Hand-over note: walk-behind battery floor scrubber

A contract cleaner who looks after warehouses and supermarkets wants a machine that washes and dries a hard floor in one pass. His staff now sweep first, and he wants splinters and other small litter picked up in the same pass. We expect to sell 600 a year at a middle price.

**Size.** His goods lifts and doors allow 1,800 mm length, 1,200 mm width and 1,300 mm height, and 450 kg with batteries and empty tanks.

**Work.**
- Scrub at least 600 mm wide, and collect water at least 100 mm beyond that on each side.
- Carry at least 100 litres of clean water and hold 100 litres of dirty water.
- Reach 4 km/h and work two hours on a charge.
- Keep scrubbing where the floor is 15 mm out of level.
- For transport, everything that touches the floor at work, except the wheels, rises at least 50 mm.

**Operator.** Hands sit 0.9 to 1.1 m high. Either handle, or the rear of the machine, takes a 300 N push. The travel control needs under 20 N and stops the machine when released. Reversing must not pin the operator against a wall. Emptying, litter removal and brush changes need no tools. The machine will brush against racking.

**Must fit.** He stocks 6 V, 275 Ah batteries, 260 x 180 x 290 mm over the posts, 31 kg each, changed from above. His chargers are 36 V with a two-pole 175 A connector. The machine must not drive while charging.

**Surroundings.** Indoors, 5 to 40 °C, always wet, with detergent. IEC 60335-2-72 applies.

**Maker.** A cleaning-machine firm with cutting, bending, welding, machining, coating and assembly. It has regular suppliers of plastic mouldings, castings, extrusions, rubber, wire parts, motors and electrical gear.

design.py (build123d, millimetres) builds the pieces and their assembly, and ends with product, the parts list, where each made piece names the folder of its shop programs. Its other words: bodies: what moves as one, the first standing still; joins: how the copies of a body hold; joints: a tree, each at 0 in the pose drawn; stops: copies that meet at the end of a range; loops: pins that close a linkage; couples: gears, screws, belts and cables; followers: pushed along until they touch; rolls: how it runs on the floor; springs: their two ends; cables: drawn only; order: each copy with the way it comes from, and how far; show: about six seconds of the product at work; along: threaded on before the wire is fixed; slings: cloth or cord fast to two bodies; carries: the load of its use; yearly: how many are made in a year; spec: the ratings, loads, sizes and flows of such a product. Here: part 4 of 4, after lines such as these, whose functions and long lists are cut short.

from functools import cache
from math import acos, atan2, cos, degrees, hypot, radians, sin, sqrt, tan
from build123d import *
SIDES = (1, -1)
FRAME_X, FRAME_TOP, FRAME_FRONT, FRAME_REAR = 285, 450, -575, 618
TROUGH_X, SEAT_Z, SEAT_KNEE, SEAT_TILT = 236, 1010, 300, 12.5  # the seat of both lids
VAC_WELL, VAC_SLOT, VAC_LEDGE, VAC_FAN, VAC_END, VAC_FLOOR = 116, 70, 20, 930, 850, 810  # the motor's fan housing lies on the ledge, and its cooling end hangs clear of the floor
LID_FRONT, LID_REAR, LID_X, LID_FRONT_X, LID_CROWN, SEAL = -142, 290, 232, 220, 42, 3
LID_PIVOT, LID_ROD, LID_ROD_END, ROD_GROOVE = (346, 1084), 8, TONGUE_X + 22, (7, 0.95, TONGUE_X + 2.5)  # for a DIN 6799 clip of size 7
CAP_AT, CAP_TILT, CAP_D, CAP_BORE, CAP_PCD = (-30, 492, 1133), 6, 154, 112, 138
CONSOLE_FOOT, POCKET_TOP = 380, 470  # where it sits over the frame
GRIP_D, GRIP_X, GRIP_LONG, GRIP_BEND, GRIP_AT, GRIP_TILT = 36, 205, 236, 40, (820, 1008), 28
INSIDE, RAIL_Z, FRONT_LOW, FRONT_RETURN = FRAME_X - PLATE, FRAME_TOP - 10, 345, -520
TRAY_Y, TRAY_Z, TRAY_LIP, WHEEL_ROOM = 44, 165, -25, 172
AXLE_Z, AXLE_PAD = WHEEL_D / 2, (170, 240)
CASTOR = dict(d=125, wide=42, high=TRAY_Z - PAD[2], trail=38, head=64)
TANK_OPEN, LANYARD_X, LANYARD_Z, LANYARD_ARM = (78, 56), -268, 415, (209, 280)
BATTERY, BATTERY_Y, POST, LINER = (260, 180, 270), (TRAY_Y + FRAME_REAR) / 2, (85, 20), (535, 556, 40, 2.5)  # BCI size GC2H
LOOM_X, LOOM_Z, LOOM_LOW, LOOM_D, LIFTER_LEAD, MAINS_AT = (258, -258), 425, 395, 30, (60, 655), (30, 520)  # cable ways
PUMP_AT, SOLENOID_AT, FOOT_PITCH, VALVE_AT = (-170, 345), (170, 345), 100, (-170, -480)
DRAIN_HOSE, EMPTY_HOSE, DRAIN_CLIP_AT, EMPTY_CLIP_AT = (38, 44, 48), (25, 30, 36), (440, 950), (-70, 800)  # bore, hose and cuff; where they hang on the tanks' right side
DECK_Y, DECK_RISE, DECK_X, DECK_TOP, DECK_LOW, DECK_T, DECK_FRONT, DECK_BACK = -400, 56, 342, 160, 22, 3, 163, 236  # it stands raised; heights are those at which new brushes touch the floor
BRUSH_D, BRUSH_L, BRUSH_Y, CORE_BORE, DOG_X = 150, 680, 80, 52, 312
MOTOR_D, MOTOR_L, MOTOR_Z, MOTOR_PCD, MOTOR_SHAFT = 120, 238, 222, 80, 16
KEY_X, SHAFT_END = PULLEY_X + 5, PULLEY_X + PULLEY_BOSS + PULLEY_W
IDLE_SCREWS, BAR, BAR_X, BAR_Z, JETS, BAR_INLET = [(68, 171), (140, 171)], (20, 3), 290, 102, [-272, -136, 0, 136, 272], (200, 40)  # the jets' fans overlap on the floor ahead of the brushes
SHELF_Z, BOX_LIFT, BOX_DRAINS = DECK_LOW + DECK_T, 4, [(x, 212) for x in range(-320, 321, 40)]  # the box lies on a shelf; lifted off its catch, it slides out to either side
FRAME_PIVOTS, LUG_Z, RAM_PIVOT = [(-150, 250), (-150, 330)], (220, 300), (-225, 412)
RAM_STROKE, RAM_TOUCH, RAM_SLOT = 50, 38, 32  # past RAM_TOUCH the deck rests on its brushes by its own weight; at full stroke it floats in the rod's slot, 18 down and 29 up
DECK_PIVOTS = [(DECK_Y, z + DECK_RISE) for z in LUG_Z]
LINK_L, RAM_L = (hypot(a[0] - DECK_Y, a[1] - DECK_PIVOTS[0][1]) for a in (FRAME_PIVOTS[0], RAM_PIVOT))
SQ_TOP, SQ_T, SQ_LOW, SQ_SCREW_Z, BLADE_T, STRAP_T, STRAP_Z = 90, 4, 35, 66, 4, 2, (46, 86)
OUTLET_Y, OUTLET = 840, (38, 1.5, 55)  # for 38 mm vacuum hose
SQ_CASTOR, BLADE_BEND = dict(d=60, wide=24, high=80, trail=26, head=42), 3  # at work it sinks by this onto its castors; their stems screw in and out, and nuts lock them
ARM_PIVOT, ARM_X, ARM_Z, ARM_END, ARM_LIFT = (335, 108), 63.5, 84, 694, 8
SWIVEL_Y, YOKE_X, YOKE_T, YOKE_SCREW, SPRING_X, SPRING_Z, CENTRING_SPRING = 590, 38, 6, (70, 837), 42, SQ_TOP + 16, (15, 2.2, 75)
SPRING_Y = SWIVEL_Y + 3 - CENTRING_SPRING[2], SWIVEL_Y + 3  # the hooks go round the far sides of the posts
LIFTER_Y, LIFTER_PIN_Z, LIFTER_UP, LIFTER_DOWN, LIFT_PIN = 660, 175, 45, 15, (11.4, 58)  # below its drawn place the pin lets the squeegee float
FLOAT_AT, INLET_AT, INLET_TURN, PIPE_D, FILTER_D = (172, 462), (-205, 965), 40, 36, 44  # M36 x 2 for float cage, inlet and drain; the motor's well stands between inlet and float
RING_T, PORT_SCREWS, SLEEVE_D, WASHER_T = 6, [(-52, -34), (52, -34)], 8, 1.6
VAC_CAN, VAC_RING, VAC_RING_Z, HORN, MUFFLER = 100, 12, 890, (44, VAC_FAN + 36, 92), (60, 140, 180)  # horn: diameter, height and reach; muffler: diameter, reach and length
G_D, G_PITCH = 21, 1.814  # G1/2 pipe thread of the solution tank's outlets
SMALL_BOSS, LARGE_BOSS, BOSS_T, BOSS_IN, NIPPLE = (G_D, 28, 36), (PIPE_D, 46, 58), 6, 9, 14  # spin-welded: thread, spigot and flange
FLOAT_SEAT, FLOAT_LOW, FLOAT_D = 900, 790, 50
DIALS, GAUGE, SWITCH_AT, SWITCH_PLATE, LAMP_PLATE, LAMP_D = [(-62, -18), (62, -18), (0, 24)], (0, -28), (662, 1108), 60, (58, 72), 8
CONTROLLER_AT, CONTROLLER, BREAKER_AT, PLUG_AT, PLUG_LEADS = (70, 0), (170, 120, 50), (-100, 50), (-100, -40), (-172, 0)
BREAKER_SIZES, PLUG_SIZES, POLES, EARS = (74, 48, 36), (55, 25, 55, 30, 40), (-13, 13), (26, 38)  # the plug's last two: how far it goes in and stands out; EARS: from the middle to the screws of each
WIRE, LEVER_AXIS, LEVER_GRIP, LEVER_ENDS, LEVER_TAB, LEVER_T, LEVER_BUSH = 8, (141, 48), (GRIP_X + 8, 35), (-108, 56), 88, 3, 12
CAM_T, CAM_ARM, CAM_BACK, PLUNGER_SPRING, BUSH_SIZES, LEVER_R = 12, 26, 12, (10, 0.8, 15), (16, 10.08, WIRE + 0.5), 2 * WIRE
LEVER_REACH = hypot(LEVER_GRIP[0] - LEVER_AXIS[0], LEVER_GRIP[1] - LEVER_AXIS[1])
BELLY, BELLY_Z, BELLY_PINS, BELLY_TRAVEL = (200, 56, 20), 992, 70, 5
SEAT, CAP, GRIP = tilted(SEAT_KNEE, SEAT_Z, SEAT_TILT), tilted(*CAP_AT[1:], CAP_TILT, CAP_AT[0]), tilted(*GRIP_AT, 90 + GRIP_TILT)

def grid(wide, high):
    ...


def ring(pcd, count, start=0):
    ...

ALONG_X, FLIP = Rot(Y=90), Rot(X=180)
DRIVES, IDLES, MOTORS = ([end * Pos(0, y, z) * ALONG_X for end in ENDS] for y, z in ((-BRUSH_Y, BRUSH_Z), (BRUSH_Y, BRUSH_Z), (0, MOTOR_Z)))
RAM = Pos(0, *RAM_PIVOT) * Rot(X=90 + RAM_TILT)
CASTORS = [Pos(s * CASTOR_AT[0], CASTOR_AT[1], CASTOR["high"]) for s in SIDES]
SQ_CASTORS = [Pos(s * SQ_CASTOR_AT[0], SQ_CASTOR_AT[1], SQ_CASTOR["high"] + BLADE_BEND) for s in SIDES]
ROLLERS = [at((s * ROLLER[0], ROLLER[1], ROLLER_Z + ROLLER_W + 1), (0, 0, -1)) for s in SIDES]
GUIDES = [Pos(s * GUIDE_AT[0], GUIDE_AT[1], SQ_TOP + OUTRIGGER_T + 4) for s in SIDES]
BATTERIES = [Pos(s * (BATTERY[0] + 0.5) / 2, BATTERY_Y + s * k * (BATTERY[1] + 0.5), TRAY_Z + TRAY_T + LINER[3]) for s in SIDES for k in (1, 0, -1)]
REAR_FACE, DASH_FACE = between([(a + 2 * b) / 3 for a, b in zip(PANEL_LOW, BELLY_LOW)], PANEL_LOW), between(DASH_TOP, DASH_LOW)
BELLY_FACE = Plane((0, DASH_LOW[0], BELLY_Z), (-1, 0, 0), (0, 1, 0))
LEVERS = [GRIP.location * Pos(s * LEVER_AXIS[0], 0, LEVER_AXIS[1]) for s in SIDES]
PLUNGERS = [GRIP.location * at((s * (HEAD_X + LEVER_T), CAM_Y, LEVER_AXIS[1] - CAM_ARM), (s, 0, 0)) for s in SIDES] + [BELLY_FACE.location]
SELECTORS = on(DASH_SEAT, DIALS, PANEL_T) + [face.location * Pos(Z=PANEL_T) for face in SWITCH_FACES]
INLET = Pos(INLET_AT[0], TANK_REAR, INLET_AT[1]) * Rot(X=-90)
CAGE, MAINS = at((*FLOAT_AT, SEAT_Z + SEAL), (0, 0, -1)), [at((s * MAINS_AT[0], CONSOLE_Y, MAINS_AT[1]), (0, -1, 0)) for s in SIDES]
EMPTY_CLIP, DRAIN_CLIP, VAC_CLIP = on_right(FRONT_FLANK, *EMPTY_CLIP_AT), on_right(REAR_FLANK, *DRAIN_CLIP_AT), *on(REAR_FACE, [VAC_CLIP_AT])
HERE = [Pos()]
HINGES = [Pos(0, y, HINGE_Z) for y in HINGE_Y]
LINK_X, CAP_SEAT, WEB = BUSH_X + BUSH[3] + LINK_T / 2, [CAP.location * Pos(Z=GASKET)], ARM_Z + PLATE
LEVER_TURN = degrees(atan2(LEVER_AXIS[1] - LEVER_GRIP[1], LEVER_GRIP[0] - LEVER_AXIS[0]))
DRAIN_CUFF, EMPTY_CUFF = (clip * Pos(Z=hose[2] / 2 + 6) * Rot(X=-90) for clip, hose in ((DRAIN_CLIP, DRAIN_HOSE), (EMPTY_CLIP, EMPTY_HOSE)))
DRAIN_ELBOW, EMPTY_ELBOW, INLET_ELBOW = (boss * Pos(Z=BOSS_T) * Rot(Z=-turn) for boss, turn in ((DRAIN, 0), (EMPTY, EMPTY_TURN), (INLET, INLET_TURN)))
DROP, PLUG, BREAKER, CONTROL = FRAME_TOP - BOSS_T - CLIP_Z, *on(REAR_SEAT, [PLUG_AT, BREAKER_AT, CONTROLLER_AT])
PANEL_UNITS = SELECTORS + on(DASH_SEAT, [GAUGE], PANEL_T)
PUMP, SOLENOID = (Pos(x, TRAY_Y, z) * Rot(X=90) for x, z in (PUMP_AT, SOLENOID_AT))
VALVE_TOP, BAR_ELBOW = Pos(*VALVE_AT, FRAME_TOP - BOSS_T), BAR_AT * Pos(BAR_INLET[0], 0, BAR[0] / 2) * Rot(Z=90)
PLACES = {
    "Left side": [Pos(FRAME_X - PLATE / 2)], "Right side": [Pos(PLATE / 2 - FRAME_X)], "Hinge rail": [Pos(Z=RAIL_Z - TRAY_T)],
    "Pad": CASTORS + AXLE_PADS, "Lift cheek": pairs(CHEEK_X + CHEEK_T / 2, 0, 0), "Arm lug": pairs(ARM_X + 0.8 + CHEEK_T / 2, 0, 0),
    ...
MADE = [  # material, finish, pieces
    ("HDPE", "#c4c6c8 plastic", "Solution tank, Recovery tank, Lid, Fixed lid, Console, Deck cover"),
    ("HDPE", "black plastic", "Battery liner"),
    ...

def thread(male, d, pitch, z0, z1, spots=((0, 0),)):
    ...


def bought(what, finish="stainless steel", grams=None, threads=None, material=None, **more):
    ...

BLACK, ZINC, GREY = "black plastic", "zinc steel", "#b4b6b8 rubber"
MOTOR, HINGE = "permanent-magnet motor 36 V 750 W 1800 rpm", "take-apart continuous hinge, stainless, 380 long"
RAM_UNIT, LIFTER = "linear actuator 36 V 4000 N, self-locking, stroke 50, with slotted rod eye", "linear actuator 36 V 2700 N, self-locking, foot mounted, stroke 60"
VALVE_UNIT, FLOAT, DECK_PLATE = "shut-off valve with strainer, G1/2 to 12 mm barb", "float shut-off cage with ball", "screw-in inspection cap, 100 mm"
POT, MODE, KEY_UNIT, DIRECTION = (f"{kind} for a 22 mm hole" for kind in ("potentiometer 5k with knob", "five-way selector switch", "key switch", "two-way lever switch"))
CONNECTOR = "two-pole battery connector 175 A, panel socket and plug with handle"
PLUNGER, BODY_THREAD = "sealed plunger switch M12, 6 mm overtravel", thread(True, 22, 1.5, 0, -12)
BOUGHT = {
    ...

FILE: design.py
    "Battery": bought("deep-cycle lead battery 6 V 275 Ah, GC2H", BLACK, 31000), "Brush": bought("cylindrical brush 150 x 680, nylon tufts", BLACK, 2500, material="PA6"),
    "Brush motor": bought(MOTOR, "black paint", 9800, thread(False, 6, 1, DECK_X, DECK_X - 12, ring(MOTOR_PCD, 4))), "Motor shaft": bought(MOTOR, "steel", 130, thread(False, 6, 1, SHAFT_END - 0.5, SHAFT_END - 14.5)),
    "Belt": bought("elastic ribbed belt 6 PJ 536", "black rubber", material="rubber"),

    "Deck actuator": bought(RAM_UNIT, "aluminium", 1400), "Deck rod": bought(RAM_UNIT, "chrome", 400), "Squeegee actuator": bought(LIFTER, "aluminium", 1300), "Squeegee rod": bought(LIFTER, "chrome", 300),
    "Frame leaf": bought(f"outer leaf of a {HINGE}"), "Tank leaf": bought(f"inner leaf of a {HINGE}"), "Hinge pin": bought(f"knurled pin of a {HINGE}"),
    "Lanyard": bought("wire-rope lanyard 3 x 290 with an eye and an M6 boss", material="cord", flexible=True,
                      threads=[{"male": False, "d": 6, "pitch": 1, "from": [-INSIDE, 0, LANYARD_Z], "to": [9 - INSIDE, 0, LANYARD_Z]}]),
    "Pump": bought("diaphragm pump 36 V 60 W, 3.4 bar, 4.2 l/min", BLACK, 1800), "Solenoid valve": bought("solenoid valve 36 V 8 W, normally shut", BLACK, 300),
    "Valve body": bought(VALVE_UNIT, "white plastic", 120, thread(True, G_D, G_PITCH, 0, NIPPLE), "PP"), "Valve plug": bought(VALVE_UNIT, "red plastic", 30, material="PP"),
    "Jet": bought("flat spray jet M6, 95 degrees", "brass", threads=thread(True, 6, 1, 0, -4)), "Bar elbow": bought("hose elbow M10x1 to 12 mm", "brass", threads=thread(True, 10, 1, 0, -6)),
    "Solution elbow": bought("hose elbow G1/2 to 25 mm", BLACK, threads=thread(True, G_D, G_PITCH, 0, -NIPPLE), material="PP"), "Inlet elbow, Drain elbow": bought("hose elbow M36x2 to 38 mm", BLACK, threads=thread(True, PIPE_D, 2, 0, -NIPPLE), material="PP"),
    "Drain plug": bought("cuff with screw cap for 38 mm drain hose", BLACK, 60, material="PP"), "Solution plug": bought("cuff with screw cap for 25 mm drain hose", BLACK, 35, material="PP"),
    "Stopper": bought("expanding stopper 76 mm", "black rubber", 150, material="rubber EPDM"),
    "Lid seal": bought("push-on edge seal with EPDM sponge bulb, joined to a ring", "black rubber", material="foam"), "Air filter": bought("push-in foam air filter 90 x 90", "dark grey", material="foam"),
    "Port sleeve": bought("spacer sleeve 6.4x12x55"), "Top sleeve": bought("spacer sleeve 6.4x8x30"), "Washer": bought("sealing washer 6.4x18 with bonded EPDM face"),
    "Push-on washer": bought("toothed push-on retaining washer for an 8 mm rod", material="stainless spring steel 301", flexible=True), "Lid washer": bought("NYLON M8", "white plastic", material="PA6"),
    "Vacuum motor": bought("tangential bypass vacuum motor 36 V 560 W with its own cooling fan", "aluminium", 3000), "Muffler": bought("elbow muffler for a 44 mm exhaust horn", "black rubber", 200, material="rubber EPDM"),
    "Float cage": bought(FLOAT, BLACK, 120, thread(True, PIPE_D, 2, SEAT_Z + SEAL - BOSS_T, SEAT_Z + SEAL - BOSS_T + NIPPLE), "PP"), "Float ball": bought(FLOAT, "white plastic", 12, material="PP"),
    "Cap ring": bought(DECK_PLATE, "#333436 plastic", threads=thread(False, 100, 4, RING_T, -14), material="PP"), "Filter cap": bought(DECK_PLATE, "white plastic", threads=thread(True, 100, 4, RING_T, -12), material="PP"),
    "Controller": bought("scrubber controller 36 V with current-limited traction, brush, vacuum, actuator, pump and valve outputs", "aluminium", 1500, thread(False, 5, 0.8, 0, -11, grid(CONTROLLER[0] - 20, CONTROLLER[1] - 20))),
    "Battery socket": bought(CONNECTOR, "red plastic", 160, thread(False, 5, 0.8, 0, -10, [(s * EARS[1], 0) for s in SIDES])), "Battery plug": bought(CONNECTOR, "red plastic", 160),
    "Breaker": bought("panel-mount circuit breaker 100 A", BLACK, 130, thread(False, 5, 0.8, 0, -10, [(s * EARS[0], 0) for s in SIDES])),
    "Battery gauge": bought("battery gauge 36 V", BLACK, 30, BODY_THREAD), "Lamp": bought("indicator lamp 36 V with LED, M8x0.75", "amber", 3, thread(True, LAMP_D, 0.75, 0, -10)),
    "Potentiometer": bought(POT, BLACK, 25, BODY_THREAD), "Dial knob": bought(POT, BLACK, 12), "Mode switch": bought(MODE, BLACK, 30, BODY_THREAD), "Mode knob": bought(MODE, BLACK, 12),
    "Key switch": bought(KEY_UNIT, "chrome", 40, BODY_THREAD), "Key": bought(KEY_UNIT, "chrome", 8), "Direction switch": bought(DIRECTION, BLACK, 30, BODY_THREAD), "Direction lever": bought(DIRECTION, BLACK, 15),
    "Plunger switch": bought(PLUNGER, "chrome", 15, thread(True, 12, 1, 0, -28)), "Plunger": bought(PLUNGER, "chrome", 3),
}


def every(names, part=0, of=1):
    """The copies of the named pieces; with of, only that part of each one's copies."""
    counts = {name: len(PLACES.get(name, HERE)) // of for name in names.split(", ")}
    return [f"{name}-{k + 1}" for name, n in counts.items() for k in range(part * n, (part + 1) * n)]


def some(name, *numbers):
    return [f"{name}-{k}" for k in numbers]


def place_of(copy):
    name, _, k = copy.rpartition("-")
    return PLACES.get(name, HERE)[int(k) - 1]


def spot(place, *point):
    return list((place * Pos(*point)).position)


def axis_of(place):
    return list(Plane(place).z_dir)


def put(copies, way=(0, 0, 1), travel=40):
    return {"put": copies, "from": list(way), "travel": travel}


def steer(copies, *moves):
    return {"put": copies, "path": [list(move) for move in moves]}


def fit(copies, travel=25, way=1):
    """A step for each copy, along its own axis."""
    return [put([copy], [way * v for v in axis_of(place_of(copy))], travel) for copy in copies]


def group(name, steps, way=(0, 0, 1), travel=60):
    return [{"group": name, "steps": steps}, put(["@" + name], way, travel)]


def with_inserts(name):
    return [put(every(name)), *fit(INSERTS[name], 20)]


def joint(name, on_body, place, limits=None, kind="hinge", **more):
    """A joint about, or along, the z axis of place; it moves the body of its own name."""
    return {"name": name, "type": kind, "on": on_body, "moves": name, "at": spot(place, 0, 0, 0), "axis": axis_of(place), **({"range": limits} if limits else {}), **more}


def about_x(y, z):
    return Pos(0, y, z) * ALONG_X


def joined(how, copies, others):
    return [[a, b, how] for a, b in zip(copies, others * len(copies) if len(others) == 1 else others)]


HANDS, PLACE = ((0, "left", 1), (1, "right", -1)), ((0, "front"), (1, "rear"))
LID_OPEN, SWING, LINK_SWING = 120, 11, 17.2
GRIP_REACH, FLOAT_RISE = hypot(GRIP_X - LEVER_AXIS[0], LEVER_AXIS[1]), FLOAT_SEAT - sqrt((FLOAT_D / 2) ** 2 - 15 ** 2) - FLOAT_LOW - FLOAT_D / 2
SQUEEZE = degrees(atan2(LEVER_AXIS[1], GRIP_X - LEVER_AXIS[0]) - acos((LEVER_REACH ** 2 + GRIP_REACH ** 2 - (GRIP_D + WIRE) ** 2 / 4) / (2 * LEVER_REACH * GRIP_REACH))) - LEVER_TURN - 0.1

bodies = {
    "frame": every("Battery tray"),
    "deck": every("Deck housing, Deck end, Deck lug, Deck beam, Weld nut, Spray bar, Bar cap, Jet, Bar elbow, Idle plate, Idle screw, Debris box, Box end, Chute end, Brush motor, Motor screw, Belt, Belt guard, Standoff, Guard screw")
    + every("Bearing cup, Outer ring, Circlip, Cup screw") + ["Hose clamp-5", "Link shaft-4"] + some("Shaft clip", 7, 8),
    "deck float": ["Link shaft-3"] + some("Shaft clip", 5, 6) + some("Spacer", 3, 4),
    "deck actuator": every("Deck actuator"), "deck lift": every("Deck rod"), "squeegee lift": every("Squeegee rod, Lift pin") + some("Shaft clip", 13, 14),
    "arm": every("Squeegee arm, Swivel pin, Swivel nut, Thrust washer, Centring spring, Arm post, Post nut"),
    "squeegee": every("Yoke, Swivel washer, Yoke screw, Yoke nut, Yoke post, Squeegee top, Front wall, Rear wall, Outlet, Outrigger, Front blade, Rear blade, Front strap, Rear strap, Blade screw, Small castor stem, Stem nut, Guide washer, Guide axle"),
    "solution tank": every("Solution tank, Valve body, Small boss, Solution elbow, Solution clamp, Solution plug") + ["Hose clamp-6", "Hose clip-3", "Clip screw-3", "Clip insert-1"] + every("Tank leaf, Tank insert, Tank screw", 0, 2), "valve": every("Valve plug"),
    "recovery tank": every("Recovery tank, Drain elbow, Inlet elbow, Stopper, Port cover, Port sleeve, Top sleeve, Washer, Port screw, Fitting insert, Lid seal, Lid rod, Top gasket, Top screw, Vacuum motor, Muffler, Motor ring, Lid washer, Air filter, Float cage, Fixed lid, Cap gasket, Cap ring, Ring screw")
    + every("Large boss, Drain clamp, Drain plug, Rod clip, Ring insert") + ["Large clip-1", "Clip screw-4", "Clip insert-2"] + every("Tank leaf, Tank insert, Tank screw", 1, 2),
    "lid": every("Lid"), "float": every("Float ball"), "filter cap": every("Filter cap"), "belly bar": every("Belly bar"), "belly switch": ["Plunger-3"],
    "flow": ["Dial knob-1"], "speed": ["Dial knob-2"], "mode": every("Mode knob"), "key": every("Key"), "direction": every("Direction lever"),
}
joints = [
    joint("lower links", "frame", about_x(*FRAME_PIVOTS[0]), [0, LINK_SWING]), joint("upper links", "frame", about_x(*FRAME_PIVOTS[1]), [0, LINK_SWING]), joint("deck", "deck float", about_x(*DECK_PIVOTS[0]), [-13.1, 0]),
    joint("deck actuator", "frame", about_x(*RAM_PIVOT), [0, 13.1]), joint("deck lift", "deck actuator", RAM, [0, RAM_STROKE], "slide", holds_by=["Deck actuator-1", "Deck rod-1"]),
    joint("deck float", "deck lift", RAM * Pos(Z=RAM_L) * FLIP, [0, RAM_SLOT], "slide", holds_by="load", after={"deck lift": RAM_TOUCH}),  # the floor lifts the deck, and its shaft rides up the slot
    joint("squeegee lift", "frame", Pos(0, LIFTER_Y, LIFTER_PIN_Z), [-LIFTER_DOWN, LIFTER_UP], "slide", holds_by=["Squeegee actuator-1", "Squeegee rod-1"]),
    joint("arm", "frame", about_x(*ARM_PIVOT), [-2.8, ARM_LIFT + 0.2]), joint("squeegee", "arm", Pos(0, SWIVEL_Y, SQ_TOP), [-SWING, SWING]),  # on a level floor the small castors stop the arm at -0.7; the rest lets it follow a dip
    joint("solution tank", "frame", HINGES[0] * ALONG_X, [0, TANK_OPEN[0]], after={"lid": LID_OPEN}), joint("recovery tank", "frame", HINGES[1] * ALONG_X, [0, TANK_OPEN[1]], after={"solution tank": TANK_OPEN[0]}),
    joint("lid", "recovery tank", Pos(0, *LID_PIVOT) * Rot(Y=-90), [0, LID_OPEN]), joint("valve", "solution tank", VALVE_TOP * Pos(Z=-24) * ALONG_X, [0, 90], holds_by=["Valve body-1", "Valve plug-1"]),
    joint("float", "recovery tank", PLACES["Float ball"][0], [0, FLOAT_RISE], "slide", holds_by="load"), joint("filter cap", "recovery tank", CAP_SEAT[0], [0, 1800], "screw", pitch=4, comes_out=True),
    joint("belly bar", "frame", BELLY_FACE.location * FLIP, [0, BELLY_TRAVEL], "slide"), joint("belly switch", "frame", PLUNGERS[2] * FLIP, [0, 6], "slide"),
    *(joint(name, "frame", place, limits) for name, place, limits in zip(("flow", "speed", "mode", "key", "direction"), SELECTORS, ([-135, 135], [-135, 135], [-60, 60], [0, 90], [0, 45]))),
]
springs = [{"copy": "Plunger spring-3", "from": ["frame", spot(PLUNGERS[2], 0, 0, 3)], "to": ["belly bar", spot(PLUNGERS[2], 0, 0, 3 + PLUNGER_SPRING[2])]},
           *({"copy": f"Centring spring-{k + 1}", "from": ["arm", [s * SPRING_X, SPRING_Y[0], SPRING_Z]], "to": ["squeegee", [s * SPRING_X, SPRING_Y[1], SPRING_Z]]} for k, _, s in HANDS)]
followers = [{"joint": "arm", "between": ["Squeegee arm-1", "Lift pin-1"], "toward": -1}, {"joint": "belly switch", "between": ["Plunger-3", "Belly bar-1"], "toward": -1}]
stops = [{"joint": "deck float", "at": 0, "between": ["Link shaft-3", "Deck rod-1"]},
         {"joint": "lid", "at": 0, "between": ["Lid-1", "Lid seal-1"]}, {"joint": "lid", "at": LID_OPEN, "between": ["Lid-1", "Fixed lid-1"]},
         {"joint": "solution tank", "at": 0, "between": ["Solution tank-1", "Left side-1"]}, {"joint": "recovery tank", "at": 0, "between": ["Recovery tank-1", "Left side-1"]},
         *({"joint": "squeegee", "at": s * SWING, "between": ["Yoke-1", "Squeegee arm-1"]} for s in SIDES)]
couples = []

for k, side, s in HANDS:
    bodies |= {f"{side} wheel": every("Wheel hub, Rim, Tyre, Wheel nut", k, 2), f"{side} roller": every("Roller", k, 2), f"{side} guide": every("Guide wheel", k, 2),
               f"{side} lever": every("Travel lever, Push-on washer, Lever cam, Cam screw", k, 2), f"{side} switch": [f"Plunger-{k + 1}"]}
    joints += [joint(f"{side} wheel", "frame", about_x(0, AXLE_Z)), joint(f"{side} roller", "frame", ROLLERS[k]), joint(f"{side} guide", "squeegee", GUIDES[k]),
               joint(f"{side} lever", "frame", LEVERS[k] * Rot(X=-90 * s), [0, SQUEEZE]), joint(f"{side} switch", "frame", PLUNGERS[k] * FLIP, [0, 6], "slide")]
    for name, on_body, place, size in (("castor", "frame", CASTORS[k], CASTOR), ("small castor", "squeegee", SQ_CASTORS[k], SQ_CASTOR)):
        bodies |= {f"{side} {name} {part}": every(f"{name.capitalize()} {part}", k, 2) for part in ("fork", "wheel")}
        joints += [joint(f"{side} {name} fork", on_body, place), joint(f"{side} {name} wheel", f"{side} {name} fork", place * about_x(size["trail"], size["d"] / 2 - size["high"]))]
    springs += [{"copy": f"Plunger spring-{k + 1}", "from": ["frame", spot(PLUNGERS[k], 0, 0, 3)], "to": [f"{side} lever", spot(PLUNGERS[k], 0, 0, 3 + PLUNGER_SPRING[2])]}]
    followers += [{"joint": f"{side} switch", "between": [f"Plunger-{k + 1}", f"Lever cam-{k + 1}"], "toward": -1}]
    stops += [{"joint": f"{side} lever", "at": 0, "between": [f"Lever cam-{k + 1}", f"{side.capitalize()} bracket-1"]}, {"joint": f"{side} lever", "at": SQUEEZE, "between": [f"Travel lever-{k + 1}", "Console-1"]}]
for k, which in PLACE:
    bodies |= {("lower links", "upper links")[k]: every("Link, Link bush", k, 2), f"{which} motor": every("Motor shaft, Motor pulley, Motor key", k, 2) + [f"End washer-{k + 1}", f"End screw-{k + 1}"],
               f"{which} brush": every("Brush, Drive hub, Idle hub, Brush pulley, Brush key", k, 2) + [c for n in ("Inner ring", "Drive pin") for c in some(n, k + 1, k + 3)] + [c for n in ("End washer", "End screw") for c in some(n, k + 3, k + 5)]}
    joints += [joint(f"{which} motor", "deck", MOTORS[k]), joint(f"{which} brush", "deck", DRIVES[k])]
    couples += [{"follows": f"{which} brush", "drive": f"{which} motor", "between": [f"Brush pulley-{k + 1}", f"Motor pulley-{k + 1}"], "belt": f"Belt-{k + 1}"}]

INSERTS = {"Solution tank": every("Tank insert", 0, 2) + ["Clip insert-1"], "Recovery tank": every("Tank insert", 1, 2) + every("Fitting insert") + ["Clip insert-2"],
              "Console": every("Console insert, Panel insert") + ["Clip insert-3"], "Deck cover": every("Roller insert"), "Fixed lid": every("Ring insert")}
joins = [  # MIG welds on the frame, TIG welds on stainless, spin welds on polyethylene
    *joined("weld", every("Left side, Right side, Pad, Lift cheek, Arm lug"), ["Battery tray-1"]), *joined("weld", every("Left side, Right side, Lift cheek, Hinge rail, Cover rest"), ["Frame front-1"]),
    *joined("weld", every("Cover tab"), every("Left side, Right side") * 2), *joined("weld", every("Deck end, Deck lug, Deck beam, Spray bar, Chute end"), ["Deck housing-1"]),
    *joined("weld", every("Bar cap"), ["Spray bar-1"]), *joined("weld", every("Deck end"), ["Deck beam-1"]), *joined("weld", some("Weld nut", 1, 3, 2, 4), every("Deck end") * 2),
    *joined("weld", every("Box end"), ["Debris box-1"]), *joined("weld", every("Front wall, Rear wall, Outlet, Outrigger, Yoke nut"), ["Squeegee top-1"]),
    *joined("weld", every("Small boss, Large boss"), some("Solution tank", 1, 1) + some("Recovery tank", 1, 1) + every("Fixed lid")),
    *([insert, f"{name}-1", "press"] for name, inserts in INSERTS.items() for insert in inserts),  # set hot
    ["Stopper-1", "Recovery tank-1", "press"],  # its wing nut swells it in the port
    ["Battery plug-1", "Battery socket-1", "press"],  # a push fit of the sprung contacts, pulled by hand
    *joined("press", every("Link bush"), some("Link", 1, 2, 1, 2, 3, 4, 3, 4)), *joined("press", every("Outer ring"), every("Bearing cup")), *joined("press", every("Drive pin"), every("Drive hub, Idle hub")),
    *joined("press", every("Lid rod, Air filter"), ["Fixed lid-1"]), *joined("press", every("Lever bush"), some("Left bracket", 1, 1) + some("Right bracket", 1, 1)),
    *joined("press", every("Hinge pin"), every("Frame leaf")), *joined("press", every("Push-on washer"), some("Travel lever", 1, 1, 2, 2)), *joined("press", every("Motor ring, Muffler"), ["Vacuum motor-1"]),
    *joined("snap", every("Grommet"), ["Battery tray-1"]), *joined("snap", every("Console grommet, Panel grommet, Lid seal"), some("Console", 1, 1) + every("Rear panel, Recovery tank")), *joined("snap", every("Circlip"), every("Bearing cup")),
    *joined("clamp", every("Hose clamp, Drain clamp, Solution clamp"), some("Pump", 1, 1) + some("Solenoid valve", 1, 1) + every("Bar elbow, Valve body, Drain elbow, Solution elbow")),
    ["Battery fuse-1", "Battery-1", "clamp"], ["Drain plug-1", "Large clip-1", "clamp"], ["Solution plug-1", "Hose clip-3", "clamp"], ["Debris box-1", "Deck housing-1", "rests"],
    ["Battery liner-1", "Battery tray-1", "rests"], *joined("rests", every("Battery"), ["Battery liner-1"]), *joined("rests", every("Hitch pin"), some("Cover tab", 1, 2)),
    *(["Deck cover-1", support, "rests"] for support in some("Cover tab", 3, 4) + every("Cover rest")),
]

BELOW, AHEAD, BEHIND = (0, 0, -1), (0, -1, 0), (0, 1, 0)
order = [
    *group("frame", [put(every("Battery tray")), *fit(every("Pad"), way=-1), put(every("Arm lug"), BELOW), put(every("Lift cheek"), AHEAD), put(every("Left side"), (1, 0, 0)), put(every("Right side"), (-1, 0, 0)),
                     put(every("Hinge rail")), put(every("Frame front"), AHEAD), put(every("Cover rest"), AHEAD), put(every("Cover tab"), AHEAD)]),
    *(step for k, name in enumerate(("Pump", "Solenoid valve")) for step in group(name.lower(), [put(every(name)), *fit(every("Hose clamp", k, 3))], AHEAD, 130)),
    *fit(every("Foot screw"), 130), put(every("Frame leaf")), *fit(every("Rail screw") + some("Hose clip", 1, 2) + some("Clip screw", 1, 2), 50),
    *group("deck cover", [*with_inserts("Deck cover"), put(every("Roller bracket"), BELOW), *fit(every("Roller screw, Roller, Roller axle, Roller nut"), 50)], AHEAD, 520), *fit(every("Hitch pin"), 55),
    *group("deck", [
        *group("deck weldment", [put(every("Deck housing")), *group("spray bar", [put(every("Spray bar")), *fit(every("Bar cap"))], AHEAD), put(every("Deck beam, Deck lug")),
                                 *(put([f"{end}-{k + 1}"], (s, 0, 0)) for end in ("Deck end", "Chute end") for k, _, s in HANDS), *fit(every("Weld nut"))]),
        *fit(every("Jet, Bar elbow") + ["Hose clamp-5"]),
        *group("links", [put(every("Link")), *fit(every("Link bush"), 15, -1)], BEHIND, 120), put(every("Deck actuator, Deck rod"), BEHIND, 120), put(some("Spacer", 3, 4), AHEAD, 120),
        *fit(some("Link shaft", 3, 4), 160), put(some("Shaft clip", 5, 6, 7, 8), AHEAD, 20),
        *(steer(every("Brush motor, Motor shaft", k, 2), (-27 * s, 0, 0), (0, 0, 150)) for k, _, s in HANDS), *fit(every("Motor screw")),
        *(step for k, _, s in HANDS for step in (
            *group(f"drive cup {k + 1}", [put([f"Bearing cup-{k + 1}"]), put([f"Outer ring-{k + 1}", f"Inner ring-{k + 1}"], (s, 0, 0)), *fit([f"Circlip-{k + 1}"])], (s, 0, 0)), *fit(every("Cup screw", k, 4)),
            *group(f"drive hub {k + 1}", [put([f"Drive hub-{k + 1}"]), *fit([f"Drive pin-{k + 1}"], 70)], (-s, 0, 0), 50),
            put(every("Motor key, Brush key", k, 2), BELOW, 10), *fit(every("Motor pulley, Brush pulley, Belt", k, 2)),
            *fit(some("End washer", k + 1, k + 3) + some("End screw", k + 1, k + 3)), *fit(every("Standoff, Belt guard, Guard screw", k, 2), 45), put([f"Brush-{k + 1}"], (-s, 0, 0), BRUSH_L + 20),
            *group(f"idle end {k + 1}", [put([f"Idle plate-{2 - k}"]), *fit([f"Bearing cup-{k + 3}"] + every("Cup screw", k + 2, 4)), put([f"Outer ring-{k + 3}", f"Inner ring-{k + 3}"], (-s, 0, 0)),
                                         *fit([f"Circlip-{k + 3}"]), *fit([f"Idle hub-{k + 1}"], 40, -1), *fit([f"Drive pin-{k + 3}", f"End washer-{k + 5}", f"End screw-{k + 5}"], 70)], (-s, 0, 0)))),
        *fit(every("Idle screw"))], BELOW, 450),
    put(some("Spacer", 1, 2)), *fit(some("Link shaft", 1, 2) + ["Ram pin-1"], 160), put(some("Shaft clip", 1, 2, 3, 4, 11, 12), AHEAD, 20),
    put(every("Transaxle, Wheel hub"), BELOW, 200), *fit(every("Axle bolt"), 130), *(put(every("Rim, Tyre", k, 2), (s, 0, 0), 100) for k, _, s in HANDS), *fit(every("Wheel nut")),
    *(put(every("Castor plate, Castor fork, Castor wheel", k, 2), BELOW) for k, _, _ in HANDS), *fit(every("Castor bolt")),
    *group("arm", [put(every("Squeegee arm")), *fit(every("Thrust washer, Yoke, Swivel washer, Swivel pin, Swivel nut, Yoke post, Arm post, Post nut"), 80), put(every("Centring spring"))], BELOW),
    *fit(["Link shaft-5"], 160), put(some("Shaft clip", 9, 10), AHEAD, 20), put(every("Squeegee actuator, Squeegee rod"), BEHIND, 80), *fit(every("Actuator screw")), *fit(every("Lift pin"), 150), put(some("Shaft clip", 13, 14), AHEAD, 20),
    *group("squeegee", [
        *group("squeegee weldment", [put(every("Squeegee top")), put(every("Front wall, Rear wall, Yoke nut"), BELOW, 60), put(every("Outlet, Outrigger"))]),
        put(every("Front blade, Rear blade"), BELOW, 100), put(every("Front strap, Rear strap"), BELOW, 100), *fit(every("Blade screw")),
        *(put(every("Small castor stem, Small castor fork, Small castor wheel", k, 2), BELOW) for k, _, _ in HANDS), *fit(every("Stem nut, Guide washer, Guide wheel, Guide axle"), 50)], BEHIND, 400),
    *fit(every("Yoke screw")), put(every("Battery liner"), travel=300),
    *group("console", [
        *with_inserts("Console"), *fit(every("Console grommet, Panel gasket, Dash gasket, Lamp gasket"), 20), *fit(["Large clip-2", "Clip screw-5"], 60), put(["Plunger switch-3", "Plunger-3"], BEHIND),
        steer(["Switch nut-3"], (0, -60, 0), (0, -150, -337), 200 * REAR_FACE.z_dir),
        *group("rear panel", [put(every("Rear panel")), *fit(every("Controller, Breaker, Battery socket"), 100, -1), *fit(every("Unit screw, Panel grommet, Battery plug"), 40)], REAR_FACE.z_dir),
        *group("dashboard", [put(every("Dashboard")), *(put(every("Potentiometer, Dial knob", k, 2), DASH_FACE.z_dir) for k in (0, 1)), put(every("Mode switch, Mode knob"), DASH_FACE.z_dir),
                             *fit(every("Battery gauge") + some("Panel nut", 1, 2, 3, 6), 45)], DASH_FACE.z_dir),
        *group("lamp plate", fit(every("Lamp plate, Lamp, Lamp nut"))),
        *(step for (k, side, s), switch in zip(HANDS, ("Key switch, Key", "Direction switch, Direction lever")) for step in (
            {"group": f"{side} lever", "steps": [put([f"{side.capitalize()} bracket-1"]), *fit(every("Lever bush", k, 2), 10), put([f"Plunger switch-{k + 1}", f"Plunger-{k + 1}"], (s, 0, 0)), *fit([f"Switch nut-{k + 1}", f"Plunger spring-{k + 1}"], 30),
                                                 put([f"Lever cam-{k + 1}"], (s, 0, 0)), *group(f"{side} wire", [put([f"Travel lever-{k + 1}"]), *fit([f"Push-on washer-{2 * k + 2}"], 45, -1)], -GRIP.y_dir, 100),
                                                 *fit([f"Push-on washer-{2 * k + 1}", f"Cam screw-{k + 1}"], 12)]},
            steer([f"@{side} lever"], (30 * s, 0, 0), 14 * GRIP.z_dir, 350 * GRIP.y_dir),
            *group(f"{side} switch plate", [put([f"Switch plate-{k + 1}"]), put(every(switch), (s, 0, 0)), *fit([f"Panel nut-{k + 4}"], 45)], (s, 0, 0)))),
        *fit(every("Panel screw"), 16), *fit(["Plunger spring-3"] + every("Belly bar, Belly pin"), 40)], BEHIND, 700),
    *fit(every("Console screw"), 40), *fit(some("Grommet", 1, 2), 40), *fit(some("Grommet", 3, 4), 100), steer(some("Battery", 1, 6), (0, -20, 0), (0, 0, 340)), put(some("Battery", 2, 3, 4, 5), travel=340), *fit(every("Battery fuse"), 60),
    {"group": "recovery tank", "steps": [
        *with_inserts("Recovery tank"), *fit(some("Large boss", 1, 2)), put(["Tank leaf-2", "Lanyard-2"], BELOW), *fit(every("Tank screw", 1, 2), 14),
        *fit(every("Drain elbow, Drain clamp, Inlet elbow, Stopper, Port sleeve, Port cover") + some("Washer", 1, 2) + every("Port screw, Lid seal") + ["Large clip-1", "Clip screw-4", "Drain plug-1"], 75),
        *group("vacuum motor", [put(every("Vacuum motor")), put(every("Motor ring"), BELOW, 90), put(every("Muffler"), BEHIND)], travel=200)]},
    steer(["@recovery tank"], (0, 0, 30), (0, -70, 0), (0, 0, 720)), *fit(["Hinge pin-2", "Lanyard screw-2"], 560),
    *group("solution tank", [*with_inserts("Solution tank"), *fit(every("Small boss, Solution elbow, Solution clamp")), put(["Tank leaf-1", "Lanyard-1"], BELOW), *fit(every("Tank screw", 0, 2), 14),
                             put(every("Valve body, Valve plug"), BELOW), *fit(["Hose clamp-6", "Hose clip-3", "Clip screw-3", "Solution plug-1"], 50)], travel=750),
    *fit(["Hinge pin-1", "Lanyard screw-1"], 560), put(every("Top gasket")),
    *group("lids", [*with_inserts("Fixed lid"), *fit(["Large boss-3"]), put(every("Float cage, Float ball"), BELOW), put(every("Lid"), AHEAD, 120), put(every("Lid washer"), travel=60), *fit(every("Lid rod"), 380, -1), put(every("Rod clip"), AHEAD, 70),
                    *fit(every("Air filter, Cap gasket, Cap ring, Ring screw, Filter cap"), 130)], travel=260), *fit(every("Top sleeve") + every("Washer")[2:] + every("Top screw"), 120),
    {"group": "debris box", "steps": [put(every("Debris box")), *(put([f"Box end-{k + 1}"], (s, 0, 0)) for k, _, s in HANDS)]}, steer(["@debris box"], (0, 0, BOX_LIFT), (780, 0, 0)),
]


def cable(d, finish, *points):
    """A cable or hose through points (x, y, z), with their body first if that isn't the frame."""
    xyz = [Vector(p[-3:]) for p in points]
    ways = [(b - a).normalized() for a, b in zip(xyz[:1] + xyz, xyz[1:] + xyz[-1:])]
    return {"d": d, "finish": finish, "through": [[p[0] if len(p) == 4 else "frame", list(p[-3:]), list(way)] for p, way in zip(points, ways)]}


def tail(place, depth, x=0, y=0):
    """Where a lead leaves the back of a fitting."""
    return [spot(place, x, y, -depth), spot(place, x, y, -depth - 14)]


def loom(s):
    """Through the rear grommet, along the gap beside the batteries, and through the front grommet."""
    x, gap = s * LOOM_X[0], s * (INSIDE - 10)
    return [(x, FRAME_REAR + 35, LOOM_Z + 8), (x, FRAME_REAR + 8, LOOM_Z), (x + 3 * s, FRAME_REAR - 8, LOOM_Z), (gap, 580, LOOM_LOW), (gap, 85, LOOM_LOW), (x + 3 * s, TRAY_Y + 8, LOOM_LOW), (x, TRAY_Y - 15, LOOM_LOW)]


def to_socket(k):
    """The way of a battery lead through its own grommet in the console's front, to a contact of the socket."""
    return [*(spot(MAINS[k], 0, 0, z) for z in (40, 5, -20)), *tail(PLUG, PLUG_SIZES[2], POLES[k])[::-1]]


def from_plug(k):
    """The way of a lead from a contact of the plug: in a loop that leaves slack to pull it, and in through the panel."""
    s, out, (x, y) = SIDES[k], PLUG_SIZES[4], (a - b for a, b in zip(PLUG_LEADS, PLUG_AT))
    return [spot(PLUG, *p) for p in ((POLES[k], 0, out), (POLES[k], 0, out + 20), (-45, 8 * s - 40, 100), (x - 15, y + 6 * s - 20, 80), (x, y + 6 * s, 15), (x, y + 6 * s, -45))]


def leads(d, terminal, *route, apart=(1, 0, 0)):
    """A red and a black lead, side by side, from a pair of the controller's terminals."""
    x, y = 18 * (terminal % 7) - 54, 20 * (terminal // 7) - 20
    return [cable(d, finish, *tail(CONTROL, CONTROLLER[2], x, y + 3 * s), *[(*p[:-3], *(Vector(p[-3:]) + Vector(apart) * s * d / 2)) for p in route]) for s, finish in zip(SIDES, (RED, DARK))]


RED, DARK, HOSE = "red plastic", "black plastic", "#55585b plastic"
MOTOR_TOP = DECK_RISE + MOTOR_Z + MOTOR_D / 2
PLUS, MINUS = ([spot(battery, s * POST[0], s * 50, BATTERY[2] + POST[1]) for battery in BATTERIES] for s in SIDES)
CONTROLS = [(place, depth, Plane(place).x_dir) for places, depth in ((PANEL_UNITS[:6], 38), (PLUNGERS, 28), (PLACES["Lamp"], 20)) for place in places]
cables = [
    # Six batteries in series, on 25 mm2, through the fuse to the socket; from the plug, plus runs through the breaker to the controller, and minus straight there
    *(cable(11, DARK, a, b) for a, b in zip(MINUS, PLUS[1:])),
    cable(11, RED, *(spot(PLACES["Battery fuse"][0], x, 0, 20) for x in (-86, -104)), (70, 545, 490), *to_socket(0)), cable(11, DARK, MINUS[5], (-150, 500, 490), *to_socket(1)),
    cable(11, RED, *from_plug(0), *tail(BREAKER, BREAKER_SIZES[2], -15)[::-1]), cable(11, RED, *tail(BREAKER, BREAKER_SIZES[2], 15), spot(CONTROL, -100, 42, -70), *tail(CONTROL, CONTROLLER[2], -50, 42)[::-1]),
    cable(11, DARK, *from_plug(1), spot(CONTROL, -170, 0, -75), *tail(CONTROL, CONTROLLER[2], -50, -42)[::-1]),
    # Traction and its brake, brushes, vacuum, lifts, solenoid and pump
    *(lead for d, terminal, x in ((4, 0, 190), (2, 19, 220)) for lead in leads(d, terminal, *loom(1), (240, -50, 330), (x, -85, AXLE_Z + 70), (x, -85, AXLE_Z + 40))),
    *(lead for k, _, s in HANDS for lead in leads(5, 1 + k, *loom(s), (235 * s, -300, 405), ("deck", 220 * s, DECK_Y, MOTOR_TOP + 30), ("deck", 220 * s, DECK_Y, MOTOR_TOP))),
    *leads(4, 3, *loom(-1)[:5], (-262, 66, 446), *(("recovery tank", *p) for p in ((-228, 95, 447), (-215, 110, 500), (-180, 300, 540), (-60, 560, 550), (-45, 592, 570), (-40, 595, 620), (CAP_AT[0], 595, VAC_FLOOR), (CAP_AT[0], 575, VAC_END + 15), (CAP_AT[0], CAP_AT[1] + VAC_CAN / 2, VAC_END + 15)))),
    *leads(3, 4, *loom(1), (200, -200, 360), *(("deck actuator", *spot(RAM, x, -46, 120)) for x in (90, 21)), apart=BEHIND),
    *leads(3, 5, *loom(-1), (-265, 15, 370), spot(PUMP, -95, 0, 42), spot(PUMP, -80, 0, 42), apart=BELOW),
    *leads(3, 6, *loom(1), spot(SOLENOID, 30, 20, 110), *tail(SOLENOID * FLIP, 78)[::-1]),
    *leads(3, 7, *((*LIFTER_LEAD, CONSOLE_FOOT + z) for z in (120, 40, 10, -10)), (55, LIFTER_Y + 30, 350), (26, LIFTER_Y + 40, 350), apart=BEHIND),
    # Controls, gauge, lamps and plunger switches; the wipers of the potentiometers and the further cores of the mode switch run with their pairs
    *(lead for k, (place, depth, apart) in enumerate(CONTROLS, 8) for lead in leads(2, k, (0, 760, 900), *tail(place, depth)[::-1], apart=apart)),
    # Hoses: valve to pump, by way of the hinge; to solenoid; to spray bar; squeegee to recovery tank, outside the console, on push-on cuffs that come off before the tank is tipped
    cable(16, HOSE, *(("solution tank", VALVE_AT[0], VALVE_AT[1] + y, FRAME_TOP - BOSS_T - 70) for y in (30, 70)), *(("solution tank", -120, y, 425) for y in (-400, -500)),
          (-105, -545, 400), (-88, -490, 400), (-88, -50, 420), spot(PUMP, 68, 78, 48), spot(PUMP, 68, 56, 44)),
    cable(16, HOSE, spot(PUMP, 68, -56, 44), spot(PUMP, 68, -80, 44), (0, 0, 240), (85, 10, 265), spot(SOLENOID, -70, 0, 20), spot(SOLENOID, -38, 0, 20)),

    cable(16, HOSE, spot(SOLENOID, 38, 0, 20), spot(SOLENOID, 65, 0, 20), (240, -40, 360), (150, -300, 375), *(("deck", *spot(BAR_ELBOW, x, y, BAR_INLET[1] + z)) for x, y, z in ((115, 80, 155), (40, 85, 70), (0, 65, 0), (0, 28, 0)))),
    cable(44, HOSE, *(("squeegee", 0, OUTLET_Y, SQ_TOP + z) for z in (25, 110)), (-60, 815, 370), (-210, 775, 500), *(spot(VAC_CLIP, 0, y, 30) for y in (-45, 45)), (-215, 900, 750), (-185, 860, 800), (-165, 710, 845),
          *(("recovery tank", *spot(INLET_ELBOW, 0, y, 22)) for y in (70, 40))),
    # Drain hoses: each hangs on its tank, and is long enough to be uncapped above the water and then laid on the floor
    *(cable(d, HOSE, *((tank, *p) for p in (spot(elbow, 0, 30, DROP), spot(elbow, 0, 75, DROP), *way, spot(cuff, 0, 0, -65), spot(cuff, 0, 0, -25)))) for d, tank, elbow, way, cuff in (
        (DRAIN_HOSE[1], "recovery tank", DRAIN_ELBOW, [(-345, 230, 420), (-365, 370, 500), (-366, 436, 780)], DRAIN_CUFF),
        (EMPTY_HOSE[1], "solution tank", EMPTY_ELBOW, [(-350, -330, 425), (-366, -130, 470), (-364, -72, 620)], EMPTY_CUFF))),
]

product = {
    "name": "Walk-behind floor scrubber", "yearly": 600,
    "pieces": {**{name: {"folder": name.lower().replace(" ", "_"), "material": material, "finish": finish} for material, finish, names in MADE for name in names.split(", ")},
               **{name: entry for names, entry in BOUGHT.items() for name in names.split(", ")}},
    "bodies": bodies, "joins": joins, "joints": joints, "stops": stops, "couples": couples, "followers": followers, "springs": springs, "order": order, "cables": cables,
    "loops": [{"between": pair, "at": [0, *pivot], "axis": [1, 0, 0]} for pair, pivot in zip((["lower links", "deck float"], ["upper links", "deck"]), DECK_PIVOTS)],
    "slings": [["Lanyard-1", "frame", "solution tank"], ["Lanyard-2", "frame", "recovery tank"]],
    "rolls": {"along": [0, -1, 0], "wheels": [[f"{side} {name}", f"{tyre}-{k + 1}"] for k, side, _ in HANDS for name, tyre in (("wheel", "Tyre"), ("castor wheel", "Castor wheel"))]},
    "spec": {"size": [1680, 1050, 1160], "grams": 400000, "volts": 36, "watts": 2750,
             "work": [{"drive": "deck lift", "by": "motor", "out": "lower links", "travel": 12, "newtons": 150000, "rated": 4000},  # down to a level floor; the rest of the links' swing is float
                      {"drive": "squeegee lift", "by": "motor", "out": "arm", "travel": 7.8, "newtons": 70000, "rated": 2700}],
             "flows": [{"of": "water", "bar": 0.1, "in": [*VALVE_AT, FRAME_TOP + 30], "out": spot(VALVE_TOP, 0, 0, -64), "open": {"valve": 0}, "shut": {"valve": 90}, "bore": 6},
                       {"of": "air", "bar": 0.15, "in": spot(INLET, 0, 0, -40), "out": [*FLOAT_AT, SEAT_Z + 30], "open": {"float": 0}, "shut": {"float": FLOAT_RISE}, "bore": 25}]},
    "carries": [{"on": ["Solution tank-1"], "newtons": 1200}],  # the water, which lies on the floor of the tank
    "show": [{"move": {"squeegee lift": LIFTER_UP, "lid": LID_OPEN}, "seconds": 1.2}, {"move": {"deck lift": RAM_TOUCH, "squeegee lift": 0, "lid": 0, "key": 90}, "seconds": 1.2},
             {"move": {"deck lift": RAM_STROKE, "deck float": RAM_STROKE - RAM_TOUCH, "left lever": SQUEEZE, "right lever": SQUEEZE}, "light": True, "seconds": 0.5}, {"move": {"roll": 700, "front motor": 2880, "rear motor": 2880, "squeegee": 8}, "seconds": 3, "steady": True}],
}
